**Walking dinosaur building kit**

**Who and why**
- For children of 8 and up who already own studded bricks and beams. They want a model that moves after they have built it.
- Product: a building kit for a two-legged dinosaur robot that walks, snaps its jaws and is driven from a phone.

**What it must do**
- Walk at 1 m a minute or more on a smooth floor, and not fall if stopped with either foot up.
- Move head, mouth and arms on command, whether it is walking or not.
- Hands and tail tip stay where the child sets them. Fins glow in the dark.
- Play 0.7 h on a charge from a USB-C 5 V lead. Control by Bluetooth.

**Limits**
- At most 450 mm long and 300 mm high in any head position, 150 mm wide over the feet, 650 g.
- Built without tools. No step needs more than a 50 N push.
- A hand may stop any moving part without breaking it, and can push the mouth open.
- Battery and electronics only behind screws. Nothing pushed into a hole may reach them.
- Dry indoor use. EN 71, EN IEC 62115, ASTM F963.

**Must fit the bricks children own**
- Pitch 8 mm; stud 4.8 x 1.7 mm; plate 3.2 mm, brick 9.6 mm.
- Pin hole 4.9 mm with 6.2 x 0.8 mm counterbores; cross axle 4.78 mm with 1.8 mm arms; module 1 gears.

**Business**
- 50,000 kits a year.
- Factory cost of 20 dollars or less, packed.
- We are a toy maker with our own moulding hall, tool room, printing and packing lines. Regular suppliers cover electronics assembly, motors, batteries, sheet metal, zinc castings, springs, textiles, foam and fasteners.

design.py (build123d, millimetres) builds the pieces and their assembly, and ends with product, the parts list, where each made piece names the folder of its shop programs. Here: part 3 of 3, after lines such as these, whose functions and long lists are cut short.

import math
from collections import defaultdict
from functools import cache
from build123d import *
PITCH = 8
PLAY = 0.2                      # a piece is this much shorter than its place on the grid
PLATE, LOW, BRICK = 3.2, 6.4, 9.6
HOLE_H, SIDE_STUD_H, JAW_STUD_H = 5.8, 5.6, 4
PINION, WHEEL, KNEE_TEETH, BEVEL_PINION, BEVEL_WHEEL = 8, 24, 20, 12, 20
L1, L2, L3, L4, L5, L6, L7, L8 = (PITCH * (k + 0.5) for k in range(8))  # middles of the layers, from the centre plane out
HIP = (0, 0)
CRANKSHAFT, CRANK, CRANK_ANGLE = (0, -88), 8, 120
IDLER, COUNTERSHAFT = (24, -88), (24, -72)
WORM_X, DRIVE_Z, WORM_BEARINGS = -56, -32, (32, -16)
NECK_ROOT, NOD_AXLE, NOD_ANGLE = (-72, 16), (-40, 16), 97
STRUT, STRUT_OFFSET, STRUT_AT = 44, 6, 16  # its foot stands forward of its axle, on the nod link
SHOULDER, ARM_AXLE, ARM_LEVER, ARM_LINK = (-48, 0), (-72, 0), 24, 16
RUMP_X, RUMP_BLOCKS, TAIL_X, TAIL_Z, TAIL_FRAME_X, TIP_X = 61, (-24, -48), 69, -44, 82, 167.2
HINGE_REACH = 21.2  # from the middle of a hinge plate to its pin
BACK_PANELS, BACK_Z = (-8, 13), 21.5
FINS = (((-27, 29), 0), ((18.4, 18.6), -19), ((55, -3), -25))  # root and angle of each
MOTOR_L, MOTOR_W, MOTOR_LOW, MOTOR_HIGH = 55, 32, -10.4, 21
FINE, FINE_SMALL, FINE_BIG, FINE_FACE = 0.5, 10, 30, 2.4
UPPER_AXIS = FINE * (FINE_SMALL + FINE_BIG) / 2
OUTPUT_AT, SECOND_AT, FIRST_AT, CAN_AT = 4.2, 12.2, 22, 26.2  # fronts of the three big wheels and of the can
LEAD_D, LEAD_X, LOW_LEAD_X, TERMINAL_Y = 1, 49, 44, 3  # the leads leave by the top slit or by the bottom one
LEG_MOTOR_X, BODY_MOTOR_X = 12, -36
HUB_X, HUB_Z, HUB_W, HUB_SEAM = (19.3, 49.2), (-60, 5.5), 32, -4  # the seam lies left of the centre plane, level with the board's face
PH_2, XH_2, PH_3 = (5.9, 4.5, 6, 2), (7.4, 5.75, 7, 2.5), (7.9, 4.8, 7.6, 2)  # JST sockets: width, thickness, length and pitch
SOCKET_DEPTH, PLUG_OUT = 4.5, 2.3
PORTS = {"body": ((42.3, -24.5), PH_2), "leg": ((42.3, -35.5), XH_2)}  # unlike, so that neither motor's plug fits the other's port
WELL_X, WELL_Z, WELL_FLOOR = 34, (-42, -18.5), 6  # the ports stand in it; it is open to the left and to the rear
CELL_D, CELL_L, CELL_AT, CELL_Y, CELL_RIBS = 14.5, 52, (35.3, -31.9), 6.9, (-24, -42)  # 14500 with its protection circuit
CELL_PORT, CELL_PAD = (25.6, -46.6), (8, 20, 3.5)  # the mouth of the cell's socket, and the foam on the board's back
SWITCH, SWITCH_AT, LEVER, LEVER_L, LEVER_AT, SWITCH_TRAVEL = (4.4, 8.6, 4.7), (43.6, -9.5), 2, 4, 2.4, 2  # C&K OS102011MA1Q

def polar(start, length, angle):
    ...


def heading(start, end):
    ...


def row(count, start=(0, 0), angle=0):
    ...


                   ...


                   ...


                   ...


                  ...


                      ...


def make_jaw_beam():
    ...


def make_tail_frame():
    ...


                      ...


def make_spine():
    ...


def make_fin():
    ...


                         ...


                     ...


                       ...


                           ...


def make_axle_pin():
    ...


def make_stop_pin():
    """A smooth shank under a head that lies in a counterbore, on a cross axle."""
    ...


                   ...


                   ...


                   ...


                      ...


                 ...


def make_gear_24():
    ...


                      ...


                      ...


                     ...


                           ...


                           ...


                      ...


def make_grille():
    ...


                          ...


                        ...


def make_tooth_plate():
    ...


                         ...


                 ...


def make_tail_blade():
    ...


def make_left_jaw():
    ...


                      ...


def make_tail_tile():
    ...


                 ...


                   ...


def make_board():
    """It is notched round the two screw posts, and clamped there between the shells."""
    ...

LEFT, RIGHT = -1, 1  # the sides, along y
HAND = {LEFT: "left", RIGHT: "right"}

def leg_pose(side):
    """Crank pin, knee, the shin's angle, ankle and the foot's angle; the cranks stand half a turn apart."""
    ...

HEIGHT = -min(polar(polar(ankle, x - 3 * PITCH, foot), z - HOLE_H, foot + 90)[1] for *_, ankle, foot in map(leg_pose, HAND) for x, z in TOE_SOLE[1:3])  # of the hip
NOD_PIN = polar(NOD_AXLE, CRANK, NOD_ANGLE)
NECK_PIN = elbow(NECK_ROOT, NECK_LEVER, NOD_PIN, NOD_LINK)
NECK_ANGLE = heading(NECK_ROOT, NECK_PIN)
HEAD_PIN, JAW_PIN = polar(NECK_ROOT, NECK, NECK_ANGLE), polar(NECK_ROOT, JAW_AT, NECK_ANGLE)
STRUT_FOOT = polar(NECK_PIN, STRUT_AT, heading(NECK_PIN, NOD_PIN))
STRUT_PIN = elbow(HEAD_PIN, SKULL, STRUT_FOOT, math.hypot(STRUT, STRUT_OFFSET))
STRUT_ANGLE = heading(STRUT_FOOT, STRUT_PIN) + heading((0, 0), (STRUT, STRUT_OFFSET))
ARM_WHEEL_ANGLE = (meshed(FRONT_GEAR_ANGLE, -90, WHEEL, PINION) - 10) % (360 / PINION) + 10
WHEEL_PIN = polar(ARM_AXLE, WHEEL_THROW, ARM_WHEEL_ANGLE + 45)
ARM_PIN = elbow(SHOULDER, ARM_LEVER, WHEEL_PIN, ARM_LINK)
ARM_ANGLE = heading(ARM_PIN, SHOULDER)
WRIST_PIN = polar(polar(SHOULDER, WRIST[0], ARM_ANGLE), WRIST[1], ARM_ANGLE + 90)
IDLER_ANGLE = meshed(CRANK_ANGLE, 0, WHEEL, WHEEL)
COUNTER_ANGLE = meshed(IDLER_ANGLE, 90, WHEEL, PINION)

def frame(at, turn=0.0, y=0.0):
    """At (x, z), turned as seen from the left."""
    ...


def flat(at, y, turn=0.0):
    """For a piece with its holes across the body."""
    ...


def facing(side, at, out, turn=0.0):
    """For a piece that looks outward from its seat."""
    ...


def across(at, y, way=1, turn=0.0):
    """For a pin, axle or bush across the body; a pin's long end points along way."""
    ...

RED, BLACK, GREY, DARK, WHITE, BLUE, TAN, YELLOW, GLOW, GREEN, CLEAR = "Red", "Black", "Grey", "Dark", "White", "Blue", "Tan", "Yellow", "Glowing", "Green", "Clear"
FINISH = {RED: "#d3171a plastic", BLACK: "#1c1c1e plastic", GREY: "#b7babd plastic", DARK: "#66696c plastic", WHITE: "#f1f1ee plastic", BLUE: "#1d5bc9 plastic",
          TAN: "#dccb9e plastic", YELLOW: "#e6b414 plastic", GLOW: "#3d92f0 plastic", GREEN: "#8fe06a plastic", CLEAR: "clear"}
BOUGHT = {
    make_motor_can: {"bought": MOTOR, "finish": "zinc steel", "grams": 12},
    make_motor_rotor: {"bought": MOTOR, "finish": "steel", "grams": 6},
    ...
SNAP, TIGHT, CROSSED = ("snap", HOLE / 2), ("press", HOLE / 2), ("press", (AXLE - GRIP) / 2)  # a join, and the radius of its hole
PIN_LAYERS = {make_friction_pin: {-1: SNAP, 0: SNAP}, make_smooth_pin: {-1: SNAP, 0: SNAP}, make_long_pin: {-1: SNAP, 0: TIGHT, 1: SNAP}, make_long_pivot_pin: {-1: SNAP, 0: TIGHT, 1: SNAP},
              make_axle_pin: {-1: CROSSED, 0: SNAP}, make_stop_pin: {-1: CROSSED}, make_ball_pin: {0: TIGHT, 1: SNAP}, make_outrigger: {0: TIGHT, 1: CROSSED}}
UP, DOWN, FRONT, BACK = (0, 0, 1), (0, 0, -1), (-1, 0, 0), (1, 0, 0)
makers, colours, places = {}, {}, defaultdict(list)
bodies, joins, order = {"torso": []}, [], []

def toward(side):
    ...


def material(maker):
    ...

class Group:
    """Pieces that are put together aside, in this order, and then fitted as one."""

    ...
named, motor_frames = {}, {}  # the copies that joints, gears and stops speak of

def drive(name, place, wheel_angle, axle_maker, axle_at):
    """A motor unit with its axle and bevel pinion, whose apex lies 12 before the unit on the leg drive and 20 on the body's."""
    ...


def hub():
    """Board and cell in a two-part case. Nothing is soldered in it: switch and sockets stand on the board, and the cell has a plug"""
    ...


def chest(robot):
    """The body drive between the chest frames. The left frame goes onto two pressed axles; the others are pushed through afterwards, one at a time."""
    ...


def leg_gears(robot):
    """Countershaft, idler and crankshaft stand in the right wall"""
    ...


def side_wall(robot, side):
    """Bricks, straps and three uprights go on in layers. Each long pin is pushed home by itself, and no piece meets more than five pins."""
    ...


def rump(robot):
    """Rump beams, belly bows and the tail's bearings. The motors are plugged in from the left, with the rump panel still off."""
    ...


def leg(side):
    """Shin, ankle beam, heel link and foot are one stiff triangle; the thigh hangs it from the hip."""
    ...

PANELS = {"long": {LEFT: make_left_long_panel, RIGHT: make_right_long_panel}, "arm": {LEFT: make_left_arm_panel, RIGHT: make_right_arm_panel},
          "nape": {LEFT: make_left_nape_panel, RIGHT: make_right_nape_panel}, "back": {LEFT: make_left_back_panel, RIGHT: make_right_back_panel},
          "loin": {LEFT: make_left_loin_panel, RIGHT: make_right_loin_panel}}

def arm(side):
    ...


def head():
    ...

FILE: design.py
def jaw():
    """Pinned square to the neck: the mouth opens as the skull rocks back."""
    group, top = Group("jaw", "neck", frame(JAW_PIN, NECK_ANGLE - 90)), BRICK - HOLE_H
    teeth = top + JAW_STUD_H
    bone = group.put(RED, make_jaw_brick, Pos(-4 * PITCH, 0, top))
    hinge = group.put(DARK, make_holed_brick_4, [Pos(-2 * PITCH, side * L1, -HOLE_H) for side in HAND], DOWN, on=bone)
    group.put(RED, make_keel, Pos(-5.5 * PITCH, 0, top) * Rot(180, 0, 0), DOWN, on=bone)
    group.put(RED, make_throat, Pos(-3 * PITCH, 0, -HOLE_H) * Rot(180, 0, 0), DOWN, on=hinge)
    front = group.put(WHITE, make_tooth_plate, Pos(-7 * PITCH, 0, teeth) * Rot(0, -90, 0) * Rot(0, 0, 180), FRONT, on=bone)
    group.put(RED, make_chin, Pos(-7 * PITCH - PLATE, 0, teeth) * Rot(0, -90, 0), FRONT, on=front)
    for side, cover in ((LEFT, make_left_jaw), (RIGHT, make_right_jaw)):
        outward = toward(side)
        rows = group.put(WHITE, make_tooth_plate, [facing(side, (-k * 2 * PITCH, teeth), PITCH, -90) for k in (1, 2, 3)], outward, on=bone)
        group.put(RED, cover, facing(side, (0, teeth), PITCH + PLATE), outward, on=rows)
        group.put(BLACK, make_friction_pin, [across((-k * PITCH, 0), side * PITCH) for k in (1, 2)], outward)
        group.put(RED, make_jaw_beam, flat((0, 0), side * L2), outward)
        group.put(TAN, make_smooth_pin, across((0, 0), side * 2 * PITCH), outward)
        group.put(BLACK, make_friction_pin, across((0, -PITCH), side * 2 * PITCH), outward)
    return group


def tail():
    base, middle = TAIL_Z - HOLE_H + BRICK, TIP_X - HINGE_REACH  # the top of the tail's holed bricks, and the middle of its hinge plate
    tip, floor = Group("tail tip", "tail tip", Pos(TIP_X + HINGE_REACH, 0, base - PLATE - PITCH) * Rot(0, 0, 180)), PLATE + BRICK
    plate = named["tip plate"] = tip.put(BLACK, make_hinge_plate, Pos(HINGE_REACH, 0, 0))
    tip.put(RED, make_plate_2x4, Pos(0, 0, -PLATE), DOWN, on=plate)
    core = tip.put(RED, make_stud_brick_2x4, Pos(0, 0, PLATE), on=plate)
    tip.put(RED, make_plate_2x2, Pos(PITCH, 0, floor), on=core)
    tip.put(RED, make_curved_slope, Pos(-PITCH, 0, floor) * Rot(0, 0, 180), on=core)
    tip.put(GLOW, make_tail_blade, Pos(-2 * PITCH, 0, PLATE + SIDE_STUD_H) * Rot(0, -90, 0), FRONT, on=core)
    for side in HAND:
        named["tip grille", side] = tip.put(RED, make_grille, facing(side, (PITCH, PLATE + SIDE_STUD_H), PITCH), toward(side), on=core)

    waist = Group("tail bricks", "tail")
    upper = waist.put(BLACK, make_stud_brick_2x6, Pos(middle - PITCH, 0, base))
    waist.put(BLACK, make_holed_brick_4, [Pos(middle - 4 * PITCH, side * L1, base - BRICK) for side in HAND], DOWN, on=upper)
    plate = waist.put(BLACK, make_hinge_plate, Pos(TIP_X, 0, base - PLATE), DOWN, on=upper)
    lower = waist.put(RED, make_stud_brick_2x4, Pos(middle, 0, base - PLATE - BRICK) * Rot(0, 0, 180), DOWN, on=plate)
    waist.put(RED, make_keel, Pos(middle - PITCH / 2, 0, base - PLATE - BRICK) * Rot(0, 180, 0), DOWN, on=lower)
    waist.put(RED, make_curved_slope, Pos(middle - 3 * PITCH, 0, base + BRICK), on=upper)
    waist.put(RED, make_tile_2x4, Pos(middle, 0, base + BRICK), on=upper)
    for side in HAND:
        for brick_, z in ((upper, base), (lower, base - PLATE - BRICK)):
            named["tail tile", side] = waist.put(RED, make_tail_tile, facing(side, (middle, z + SIDE_STUD_H), PITCH), toward(side), on=brick_)
        waist.put(BLACK, make_friction_pin, [across((middle - k * PITCH, TAIL_Z), side * PITCH) for k in (4, 5)], toward(side))
    named["tip pin"] = waist.put(BLACK, make_friction_pin, Pos(TIP_X, 0, base - PLATE - PLAY / 2) * Rot(0, 90, 0), DOWN)
    waist.fit(tip, DOWN)

    group = Group("tail", "tail")
    group.put(BLACK, make_tail_frame, flat((TAIL_FRAME_X, TAIL_Z), 0))
    group.put(BLACK, make_axle_4, [across(at, 0) for at in row(2, (TAIL_FRAME_X, TAIL_Z))], toward(LEFT))
    group.put(RED, make_tail_beam, flat((TAIL_FRAME_X, TAIL_Z), RIGHT * L2), toward(RIGHT))
    group.fit(waist, toward(LEFT))
    group.put(RED, make_tail_beam, flat((TAIL_FRAME_X, TAIL_Z), LEFT * L2), toward(LEFT))
    group.put(RED, make_long_pin, [across((TAIL_FRAME_X, TAIL_Z + way * 3 * PITCH), RIGHT * L1, LEFT) for way in (-1, 1)], toward(RIGHT))
    for side in HAND:
        for way in (1, -1):
            named["tail panel", side] = group.put(RED, PANELS["long"][side * way], facing(side, (TAIL_FRAME_X, TAIL_Z + way * 3 * PITCH), L1 + PLAY / 2), toward(side))
    return group


def back():
    """The spine with its four panels."""
    group = Group("back")
    named["spine"] = group.put(RED, make_spine, flat((0, 0), 0))
    group.put(BLUE, make_long_pin, [across((x, BACK_Z), RIGHT * L1, LEFT) for x in BACK_PANELS], toward(RIGHT))
    for side in HAND:
        for kind, x in (("loin", BACK_PANELS[1]), ("back", BACK_PANELS[0])):
            group.put(RED, PANELS[kind][side], facing(side, (x, BACK_Z), L1 + PLAY / 2), toward(side))
    return group


def dinosaur():
    """The torso grows from the chest outward, layer by layer; neck, limbs, tail and fins follow."""
    robot, near = Group("dinosaur"), toward(LEFT)
    chest(robot)
    side_wall(robot, RIGHT)
    leg_gears(robot)
    robot.fit(drive("leg", frame((LEG_MOTOR_X, COUNTERSHAFT[1])) * Rot(0, 0, 180), 180 - COUNTER_ANGLE, make_axle_2, 0)[0], near)
    robot.fit(hub(), near)
    side_wall(robot, LEFT)
    rump(robot)

    for side in (RIGHT, LEFT):
        hand, outward = HAND[side], toward(side)
        robot.put(RED, make_beam_9, flat(NECK_ROOT, side * L3, NECK_ANGLE), outward, body="neck")
        if side == RIGHT:
            robot.fit(jaw(), near)
            robot.fit(head(), near)
        strut = Group(f"{hand} strut", f"{hand} strut", frame(STRUT_FOOT, STRUT_ANGLE) * Pos(0, 0, -STRUT_OFFSET))
        strut.put(RED, PANELS["nape"][side], facing(side, (0, 0), L3))
        strut.put(BLACK, make_axle_4, Pos(STRUT - 2.5 * PITCH, side * L3, 0), BACK)
        strut.put(BLACK, make_bush, Pos(STRUT - 2 * PITCH, side * L3, 0), BACK)
        strut.put(RED, make_strut_eye, flat((STRUT, 0), side * L3, 180), BACK)
        robot.fit(strut, outward)
        robot.put(RED, make_crank, flat(NOD_AXLE, side * L3, NOD_ANGLE), outward, body="nod crank")
        robot.put(GREY, make_smooth_pin, across(NECK_PIN, side * 3 * PITCH), outward, body="neck")
        robot.put(RED, make_beam_6, flat(NOD_PIN, side * L4, heading(NOD_PIN, NECK_PIN)), outward, body=f"{hand} nod link")
        for at, angle, body in ((NOD_PIN, NOD_ANGLE, "nod crank"), (STRUT_FOOT, STRUT_ANGLE, f"{hand} strut")):
            robot.put(GREY, make_stop_pin, across(at, side * (3 * PITCH - PLAY / 2), side, angle), outward, body=body)

    for side in (RIGHT, LEFT):
        hand, outward, crank_angle = HAND[side], toward(side), heading(CRANKSHAFT, leg_pose(side)[0])
        robot.put(BLACK, make_bush, across(ARM_AXLE, side * L3, 1, ARM_WHEEL_ANGLE), outward, body="arm wheels")
        robot.put(GREY, make_gear_24, flat(ARM_AXLE, side * L4, ARM_WHEEL_ANGLE), outward, body="arm wheels")
        robot.put(RED, make_axle_pin, across(WHEEL_PIN, side * 4 * PITCH, -side), outward, body="arm wheels")
        robot.put(RED, make_beam_3, flat(WHEEL_PIN, side * L5, heading(WHEEL_PIN, ARM_PIN)), outward, body=f"{hand} arm link")
        for layer in (L4, L5):
            robot.put(RED, make_bush, across(SHOULDER, side * layer, 1, ARM_ANGLE), outward, body=f"{hand} arm")
        robot.put(GREY, make_long_pivot_pin, frame(SHOULDER, ARM_ANGLE) * across((-ARM_LEVER, 0), side * 5 * PITCH, side), outward, body=f"{hand} arm")
        robot.fit(arm(side), outward)
        robot.put(RED, make_half_bush, across(COUNTERSHAFT, side * 34, 1, COUNTER_ANGLE), outward, body="countershaft")
        robot.put(GREY, make_half_bush, across(IDLER, side * 34, 1, IDLER_ANGLE), outward, body="idler")
        robot.put(GREY, make_crank, flat(CRANKSHAFT, side * L5, crank_angle), outward, body="crankshaft")
        robot.put(GREY, make_smooth_pin, across(HIP, side * 4 * PITCH), outward)
        robot.fit(leg(side), outward)
        robot.put(TAN, make_stop_pin, across(leg_pose(side)[0], side * (5 * PITCH - PLAY / 2), side, crank_angle), outward, body="crankshaft")

    hinge = Pos(TAIL_X, 0, RUMP_BLOCKS[1] + PITCH) * Rot(0, 90, 0)
    robot.put(BLACK, make_bush, hinge, BACK, body="tail")
    robot.fit(tail(), BACK)
    robot.put(BLACK, make_axle_5, hinge, DOWN, body="tail")
    for (root, angle), holder in zip(FINS, (named["withers"], named["spine"], named["rump block", RUMP_BLOCKS[0]])):
        (x, z), (u, w) = polar((0, 0), PITCH, angle), polar((0, 0), 1, angle + 90)
        robot.step([robot.add(GLOW, make_fin, flat(root, 0, angle), holder)], (u, 0, w), first=(x, 0, z))
    order.extend(robot.steps)


def hole_centres(shape, radius):
    return [edge.arc_center for edge in shape.edges().filter_by(GeomType.CIRCLE) if abs(edge.radius - radius) < 0.002]


def pin_and_axle_joins(shapes):
    """A pin snaps into the holes at its ends and is tight in the one between; an axle is pressed into each cross hole."""
    holes = defaultdict(list)
    for _, radius in (SNAP, CROSSED):
        for piece, shape in shapes.items():
            centres = hole_centres(shape, radius)
            holes[radius] += [(f"{piece}-{k + 1}", point) for k, place in enumerate(places[piece]) for point in {tuple(round(v, 2) for v in (place * Pos(c)).position) for c in centres}]
    pairs = set()
    for piece, maker in makers.items():
        spans = [(*fit, layer * PITCH, (layer + 1) * PITCH) for layer, fit in PIN_LAYERS.get(maker, {}).items()]
        if "axle" in maker.__name__ and not spans:
            reach = shapes[piece].bounding_box().max.X + 0.05
            spans = [(*CROSSED, -reach, reach)]
        for k, place in enumerate(places[piece]):
            origin, way = tuple(place.position), tuple(place.x_axis.direction)
            for join, radius, start, end in spans:
                for other, point in holes[radius]:
                    along = sum((p - o) * w for p, o, w in zip(point, origin, way))
                    if start <= along <= end and math.dist(point, origin) ** 2 - along**2 < 0.04 and other != f"{piece}-{k + 1}":
                        pairs.add((f"{piece}-{k + 1}", other, join))
    return [list(pair) for pair in sorted(pairs)]


if __name__ == "__main__":
    dinosaur()
    built = {maker: maker() for maker in set(makers.values())}
    shapes = {piece: built[maker] for piece, maker in makers.items()}
    copies = lambda piece: [place * shapes[piece] for place in places[piece]]
    assembly = Compound(children=[
        *copies("Black chest frame"),  # Black chest frame
        *copies("Grey worm cheek"),  # Grey worm cheek
        *copies("Tan axle 6"),  # Tan axle 6
        *copies("Black bush"),  # Black bush
        *copies("Black axle 4"),  # Black axle 4
        *copies("Motor can"),  # Motor can
        *copies("Motor rotor"),  # Motor rotor
        *copies("White motor pinion"),  # White motor pinion
        *copies("White output gear"),  # White output gear
        *copies("Long gear pin"),  # Long gear pin
        *copies("White first gear"),  # White first gear
        *copies("Short gear pin"),  # Short gear pin
        *copies("White second gear"),  # White second gear
        *copies("Grey motor base"),  # Grey motor base
        *copies("Grey motor cover"),  # Grey motor cover
        *copies("Screw"),  # Screw
        *copies("Black axle 6"),  # Black axle 6
        *copies("Grey bush"),  # Grey bush
        *copies("Tan bevel 12"),  # Tan bevel 12
        *copies("Yellow half bush"),  # Yellow half bush
        *copies("Dark end block"),  # Dark end block
        *copies("Black axle 8"),  # Black axle 8
        *copies("Grey worm"),  # Grey worm
        *copies("Grey half bush"),  # Grey half bush
        *copies("Red worm block"),  # Red worm block
        *copies("Tan bevel 20"),  # Tan bevel 20
        *copies("Dark gear 8"),  # Dark gear 8
        *copies("Grey clutch hub"),  # Grey clutch hub
        *copies("Grey worm wheel"),  # Grey worm wheel
        *copies("Red spine"),  # Red spine
        *copies("Blue long pin"),  # Blue long pin
        *copies("Red left loin panel"),  # Red left loin panel
        *copies("Red left back panel"),  # Red left back panel
        *copies("Red right loin panel"),  # Red right loin panel
        *copies("Red right back panel"),  # Red right back panel
        *copies("Red withers"),  # Red withers
        *copies("Dark holed brick 8"),  # Dark holed brick 8
        *copies("Red low brick 1x8"),  # Red low brick 1x8
        *copies("Grey holed brick 8"),  # Grey holed brick 8
        *copies("Red slope 1x4"),  # Red slope 1x4
        *copies("Black friction pin"),  # Black friction pin
        *copies("Grey beam 7"),  # Grey beam 7
        *copies("Black beam 12"),  # Black beam 12
        *copies("Dark beam 7"),  # Dark beam 7
        *copies("Black beam 7"),  # Black beam 7
        *copies("Black beam 11"),  # Black beam 11
        *copies("Blue friction pin"),  # Blue friction pin
        *copies("Grey beam 11"),  # Grey beam 11
        *copies("Black beam 3"),  # Black beam 3
        *copies("Grey beam 12"),  # Grey beam 12
        *copies("Red beam 2"),  # Red beam 2
        *copies("Red beam 6"),  # Red beam 6
        *copies("Grey beam 2"),  # Grey beam 2
        *copies("Black long pin"),  # Black long pin
        *copies("Black beam 2"),  # Black beam 2
        *copies("Black beam 6"),  # Black beam 6
        *copies("Grey axle 10"),  # Grey axle 10
        *copies("Black gear 24"),  # Black gear 24
        *copies("Grey axle 9"),  # Grey axle 9
        *copies("Black axle 2"),  # Black axle 2
        *copies("Board"),  # Board
        *copies("Body socket"),  # Body socket
        *copies("Leg socket"),  # Leg socket
        *copies("Motor driver"),  # Motor driver
        *copies("Cell socket"),  # Cell socket
        *copies("Switch"),  # Switch
        *copies("Switch lever"),  # Switch lever
        *copies("Dark slider"),  # Dark slider
        *copies("Foam pad"),  # Foam pad
        *copies("Grey hub cover"),  # Grey hub cover
        *copies("Grey hole guard"),  # Grey hole guard
        *copies("Clear light pipe"),  # Clear light pipe
        *copies("Grey hub base"),  # Grey hub base
        *copies("Cell"),  # Cell
        *copies("Cell plug"),  # Cell plug
        *copies("Red rump beam"),  # Red rump beam
        *copies("Black fin block"),  # Black fin block
        *copies("Blue axle 6"),  # Blue axle 6
        *copies("Black axle 7"),  # Black axle 7
        *copies("Black end block"),  # Black end block
        *copies("Body plug"),  # Body plug
        *copies("Leg plug"),  # Leg plug
        *copies("Black axle pin"),  # Black axle pin
        *copies("Red belly bow"),  # Red belly bow
        *copies("Red axle 2"),  # Red axle 2
        *copies("White bush"),  # White bush
        *copies("Red rump panel"),  # Red rump panel
        *copies("Red beam 9"),  # Red beam 9
        *copies("Red jaw brick"),  # Red jaw brick
        *copies("Dark holed brick 4"),  # Dark holed brick 4
        *copies("Red keel"),  # Red keel
        *copies("Red throat"),  # Red throat
        *copies("White tooth plate"),  # White tooth plate
        *copies("Red chin"),  # Red chin
        *copies("Red left jaw"),  # Red left jaw
        *copies("Red jaw beam"),  # Red jaw beam
        *copies("Tan smooth pin"),  # Tan smooth pin
        *copies("Red right jaw"),  # Red right jaw
        *copies("Red nape spike"),  # Red nape spike
        *copies("Grey axle 4"),  # Grey axle 4
        *copies("Red holed brick 4"),  # Red holed brick 4
        *copies("Red plate 4x4"),  # Red plate 4x4
        *copies("Red low brick 2x6"),  # Red low brick 2x6
        *copies("Red plate 2x6"),  # Red plate 2x6
        *copies("Red stud brick 2x6"),  # Red stud brick 2x6
        *copies("White nose"),  # White nose
        *copies("White snout"),  # White snout
        *copies("Red cheek brick"),  # Red cheek brick
        *copies("Red eye brick"),  # Red eye brick
        *copies("Red low brick 2x3"),  # Red low brick 2x3
        *copies("Red crown"),  # Red crown
        *copies("Red crest"),  # Red crest
        *copies("Red curved slope"),  # Red curved slope
        *copies("Red tile 1x2"),  # Red tile 1x2
        *copies("Glowing nape fin"),  # Glowing nape fin
        *copies("Red plate 1x6"),  # Red plate 1x6
        *copies("Red left lip"),  # Red left lip
        *copies("White tile 1x1"),  # White tile 1x1
        *copies("Red grille"),  # Red grille
        *copies("Red left cheek"),  # Red left cheek
        *copies("Green eye"),  # Green eye
        *copies("Grey smooth pin"),  # Grey smooth pin
        *copies("Red right lip"),  # Red right lip
        *copies("Red right cheek"),  # Red right cheek
        *copies("Red right nape panel"),  # Red right nape panel
        *copies("Red strut eye"),  # Red strut eye
        *copies("Red crank"),  # Red crank
        *copies("Grey stop pin"),  # Grey stop pin
        *copies("Red left nape panel"),  # Red left nape panel
        *copies("Grey gear 24"),  # Grey gear 24
        *copies("Red axle pin"),  # Red axle pin
        *copies("Red beam 3"),  # Red beam 3
        *copies("Red bush"),  # Red bush
        *copies("Grey long pivot pin"),  # Grey long pivot pin
        *copies("Grey wrist plate"),  # Grey wrist plate
        *copies("Red palm"),  # Red palm
        *copies("White thumb"),  # White thumb
        *copies("Red right hand"),  # Red right hand
        *copies("Red arm beam"),  # Red arm beam
        *copies("Red right arm panel"),  # Red right arm panel
        *copies("Grey wrist link"),  # Grey wrist link
        *copies("Grey ball pin"),  # Grey ball pin
        *copies("Red half bush"),  # Red half bush
        *copies("Grey crank"),  # Grey crank
        *copies("Grey plate 1x12"),  # Grey plate 1x12
        *copies("Dark toe"),  # Dark toe
        *copies("Red plate 1x12"),  # Red plate 1x12
        *copies("Black ankle beam"),  # Black ankle beam
        *copies("Red heel link"),  # Red heel link
        *copies("White heel spur"),  # White heel spur
        *copies("Grey outrigger"),  # Grey outrigger
        *copies("Dark plate 1x8"),  # Dark plate 1x8
        *copies("Red plate 1x8"),  # Red plate 1x8
        *copies("Black holed brick 12"),  # Black holed brick 12
        *copies("Red slope 1x2"),  # Red slope 1x2
        *copies("Red thigh"),  # Red thigh
        *copies("Black axle 5"),  # Black axle 5
        *copies("Red knee eye"),  # Red knee eye
        *copies("Black axle 3"),  # Black axle 3

        *copies("Red left arm panel"),  # Red left arm panel
        *copies("Glowing right long panel"),  # Glowing right long panel
        *copies("Red right long panel"),  # Red right long panel
        *copies("Grey knee gear"),  # Grey knee gear
        *copies("Tan stop pin"),  # Tan stop pin
        *copies("Red left hand"),  # Red left hand
        *copies("Glowing left long panel"),  # Glowing left long panel
        *copies("Red left long panel"),  # Red left long panel
        *copies("Black hinge plate"),  # Black hinge plate
        *copies("Red plate 2x4"),  # Red plate 2x4
        *copies("Red stud brick 2x4"),  # Red stud brick 2x4
        *copies("Red plate 2x2"),  # Red plate 2x2
        *copies("Glowing tail blade"),  # Glowing tail blade
        *copies("Black stud brick 2x6"),  # Black stud brick 2x6
        *copies("Black holed brick 4"),  # Black holed brick 4
        *copies("Red tile 2x4"),  # Red tile 2x4
        *copies("Red tail tile"),  # Red tail tile
        *copies("Black tail frame"),  # Black tail frame
        *copies("Red tail beam"),  # Red tail beam
        *copies("Red long pin"),  # Red long pin
        *copies("Glowing fin"),  # Glowing fin
    ])

    def point(at, y=0.0):
        return [at[0], y, at[1] + HEIGHT]

    def hinge(moves, on, at, y=0.0, axis=(0, -1, 0), name=None, **more):
        return {"name": name or moves, "type": "hinge", "on": on, "moves": moves, "at": point(at, y), "axis": list(axis), **more}

    def loop(first, second, at, y):
        return {"between": [first, second], "at": point(at, y), "axis": [0, -1, 0]}

    def couple(follows, drive_, ratio, follower, driver):
        return {"follows": follows, "drive": drive_, "ratio": ratio, "between": [named[follower], named[driver]]}

    WRIST_RANGE, TAIL_SWING, TIP_SWING = [-55, 119], 17, 49
    joints = [hinge("crankshaft", "torso", CRANKSHAFT), hinge("idler", "torso", IDLER), hinge("countershaft", "torso", COUNTERSHAFT),
              hinge("nod crank", "torso", NOD_AXLE), hinge("worm shaft", "torso", (WORM_X, 0), axis=UP), hinge("front gear", "torso", NECK_ROOT), hinge("arm wheels", "torso", ARM_AXLE),
              hinge("neck", "torso", NECK_ROOT), hinge("head", "neck", HEAD_PIN, name="mouth")]
    couples = [couple("idler", "crankshaft", -1, "idler", "crankshaft"), couple("countershaft", "idler", -WHEEL / PINION, "countershaft", "inner idler"),
               couple("leg output", "countershaft", BEVEL_WHEEL / BEVEL_PINION, ("leg", "bevel"), "counter bevel"),
               couple("worm shaft", "nod crank", WHEEL, "worm", "nod crank"), couple("front gear", "worm shaft", -1 / WHEEL, "front gear", "worm"),
               couple("arm wheels", "front gear", -WHEEL / PINION, "arm wheels", "front gear"),
               couple("body output", "worm shaft", -BEVEL_WHEEL / BEVEL_PINION, ("body", "bevel"), "worm bevel")]
    loops, stops = [], []
    for name, place in motor_frames.items():
        for body, x, z in (("output", 2, 0), ("second gear", SECOND_AT, UPPER_AXIS), ("first gear", FIRST_AT, 0), ("rotor", CAN_AT, UPPER_AXIS)):
            joints.append({"name": f"{name} {body}", "type": "hinge", "on": "torso", "moves": f"{name} {body}", "at": list((place * Pos(x, 0, z)).position), "axis": list(place.x_axis.direction)})
        for follows, drive_, follower, driver in (("second gear", "output", "second", "output"), ("first gear", "second gear", "first", "second"), ("rotor", "first gear", "pinion", "first")):
            couples.append(couple(f"{name} {follows}", f"{name} {drive_}", -FINE_BIG / FINE_SMALL, (name, follower), (name, driver)))
    for side, hand in HAND.items():
        crank_pin, knee, *_ = leg_pose(side)
        joints += [hinge(f"{hand} thigh", "torso", HIP, side * L5, name=f"{hand} hip"), hinge(f"{hand} shin", f"{hand} thigh", knee, side * L6, name=f"{hand} knee"),
                   hinge(f"{hand} nod link", "neck", NECK_PIN, side * L4), hinge(f"{hand} strut", "head", STRUT_PIN, side * L3),
                   hinge(f"{hand} arm", "torso", SHOULDER, side * L2, name=f"{hand} shoulder"), hinge(f"{hand} arm link", f"{hand} arm", ARM_PIN, side * L5),
                   hinge(f"{hand} hand", f"{hand} arm", WRIST_PIN, side * L6, name=f"{hand} wrist", range=WRIST_RANGE, holds_by=[named["wrist pin", side], named["wrist plate", side]])]
        loops += [loop(f"{hand} shin", "crankshaft", crank_pin, side * L5), loop(f"{hand} nod link", "nod crank", NOD_PIN, side * L4),
                  loop(f"{hand} strut", f"{hand} nod link", STRUT_FOOT, side * L4), loop(f"{hand} arm link", "arm wheels", WHEEL_PIN, side * L5)]
    joints += [hinge("tail", "torso", (TAIL_X, TAIL_Z), axis=UP, range=[-TAIL_SWING, TAIL_SWING]),
               hinge("tail tip", "tail", (TIP_X, TAIL_Z), axis=UP, range=[-TIP_SWING, TIP_SWING], holds_by=[named["tip pin"], named["tip plate"]]),
               {"name": "power switch", "type": "slide", "on": "torso", "moves": "power switch", "at": point(SWITCH_AT, HUB_SEAM - LEVER_AT), "axis": list(DOWN), "range": [0, SWITCH_TRAVEL],
                "holds_by": [named["switch"], named["lever"]]}]
    stops += [{"joint": "power switch", "at": at, "between": [named["lever"], named["switch"]]} for at in (0, SWITCH_TRAVEL)]

    for side, hand in HAND.items():
        stops += [{"joint": f"{hand} wrist", "at": at, "between": [named["back of hand", side], named[other, side]]} for at, other in zip(WRIST_RANGE, ("arm panel", "arm beam"))]
        stops += [{"joint": "tail", "at": side * TAIL_SWING, "between": [named["tail panel", side], named["rump", side]]},
                  {"joint": "tail tip", "at": side * TIP_SWING, "between": [named["tip grille", -side], named["tail tile", side]]}]

    def lead(colour, *points):
        return {"d": LEAD_D, "finish": f"{colour} plastic", "through": [["torso", point((x, z), y), list(way)] for x, y, z, way in points]}

    # The motors' leads meet in the gap between the units, pass under the hub, and rise behind the left rump panel to their ports.
    cables, gap, down, under, left = [], DRIVE_Z + MOTOR_LOW - 4.3, (LEG_MOTOR_X + HUB_X[0]) / 2, HUB_Z[0] - 3, toward(LEFT)
    for pole, colour in ((-1, "red"), (1, "black")):
        y, tag = pole * TERMINAL_Y, 8.5
        x, z = LEG_MOTOR_X - LEAD_X, COUNTERSHAFT[1] + UPPER_AXIS + tag
        from_leg = [(x, y, z, UP), (x, y, gap - 4, UP), (x + 4, y, gap, BACK), (down - 5, -12.4 + 0.6 * pole, gap - 1, BACK)]
        x, z = BODY_MOTOR_X + LOW_LEAD_X, DRIVE_Z + UPPER_AXIS - tag
        from_body = [(BODY_MOTOR_X + LEAD_X, y, z, (-0.8, 0, -0.6)), (x, y, z - 9, DOWN), (x, y, DRIVE_Z + MOTOR_LOW - 0.4, DOWN)]
        for name, start, lane, rise, aside in (("leg", from_leg, -12.4, -18.2, -1.5), ("body", from_body, -9.6, -20.6, 1.5)):
            (x, z), (*_, long, pitch) = PORTS[name]
            x, y = x + pole * pitch / 2, lane + 0.6 * pole
            cables.append(lead(colour, *start, (down, y, under + 6, DOWN), (down + 6, y, under, BACK), (WELL_X, y, under, BACK), (x + aside, rise, under + 6, UP),
                               (x, rise, z - 4.6, UP), (x, HUB_SEAM - long - PLUG_OUT, z, toward(RIGHT))))
    for k, colour in enumerate(("red", "white", "black")):
        x, y, z, mouth = CELL_PORT[0] + (k - 1) * PH_3[3], 3, -14 - 2 * k, CELL_PORT[1] - PLUG_OUT
        side = CELL_AT[0] - math.sqrt((CELL_D / 2) ** 2 - (CELL_Y - y) ** 2)
        cables.append(lead(colour, (side, y, z, (-0.7, 0, -0.7)), (x, y, z - 9, DOWN), (x, y, mouth - 1, DOWN), (x, -1.7, mouth - 5.7, left), (x, HUB_SEAM - PH_3[1] / 2, mouth, UP)))

    def entry(piece):
        maker, colour = makers[piece], colours[piece]
        if maker is make_board:
            return {"folder": "board", "material": "FR4", "finish": "green plastic"}
        if maker in BOUGHT:
            return BOUGHT[maker]
        return {"folder": maker.__name__[5:], "material": material(maker), "finish": FINISH[colour]}

    product = {
        "name": "Flame Explosion Dragon, walking dinosaur building kit",
        "yearly": 50000,
        "pieces": {piece: entry(piece) for piece in makers},
        "bodies": bodies,
        # A pin that is a pivot snaps into both of its bodies, and still turns
        "joins": joins + pin_and_axle_joins(shapes),
        "joints": joints,
        "loops": loops,
        "couples": couples,
        "stops": stops,
        # The motors give 2.6 mN m an amp above 0.1 A. Legs: 135 : 1 at 60%; walking takes 0.06 N m. Neck, mouth and arms: 1080 : 1 at 25%; they take 0.03 N m.
        "drives": [{"joint": "crankshaft", "by": [named["leg", "can"], named["leg", "rotor"]], "rated": 0.15, "peak": 0.17, "speed": 360},
                   {"joint": "nod crank", "by": [named["body", "can"], named["body", "rotor"]], "rated": 0.045, "peak": 0.06, "speed": 65}],
        "balances": True,
        # Rails: cell 3.7 V, 500 mAh, good for 2.5 A, through its protection, its plug and a 1.1 A resettable fuse; switched 3.7 V, 0.55 A in play and 1.3 A at most, to the DRV8833;
        # 3.3 V, 20 mA to the radio; USB-C 5 V, 0.2 A to the charger, which reads the cell's thermistor by the white lead. Leg motor: bridge A, limit by R21, XH port J4.
        # Body motor: bridge B, limit by R11, PH port J3. There are no brakes or encoders; the slide switch cuts both drives by Q1 and Q2.
        "cables": cables,
        "spec": {"grams": 580, "size": [377, 128, 248], "volts": 3.7, "run_hours": 0.7,
                 "loads": [{"joint": "crankshaft", "newton_metres": 0.17}, {"joint": "nod crank", "newton_metres": 0.18}]},
        "order": order,
        "show": [{"move": {"crankshaft": 480, "nod crank": 120, "tail": 12, "tail tip": 25}, "seconds": 2, "steady": True},
                 {"move": {"crankshaft": 960, "nod crank": 240, "tail": -12, "tail tip": -25, "left wrist": 30, "right wrist": 30}, "seconds": 2, "steady": True},
                 {"move": {"crankshaft": 1440, "nod crank": 360, "tail": 0, "tail tip": 0, "left wrist": 0, "right wrist": 0}, "seconds": 2, "steady": True}],
    }
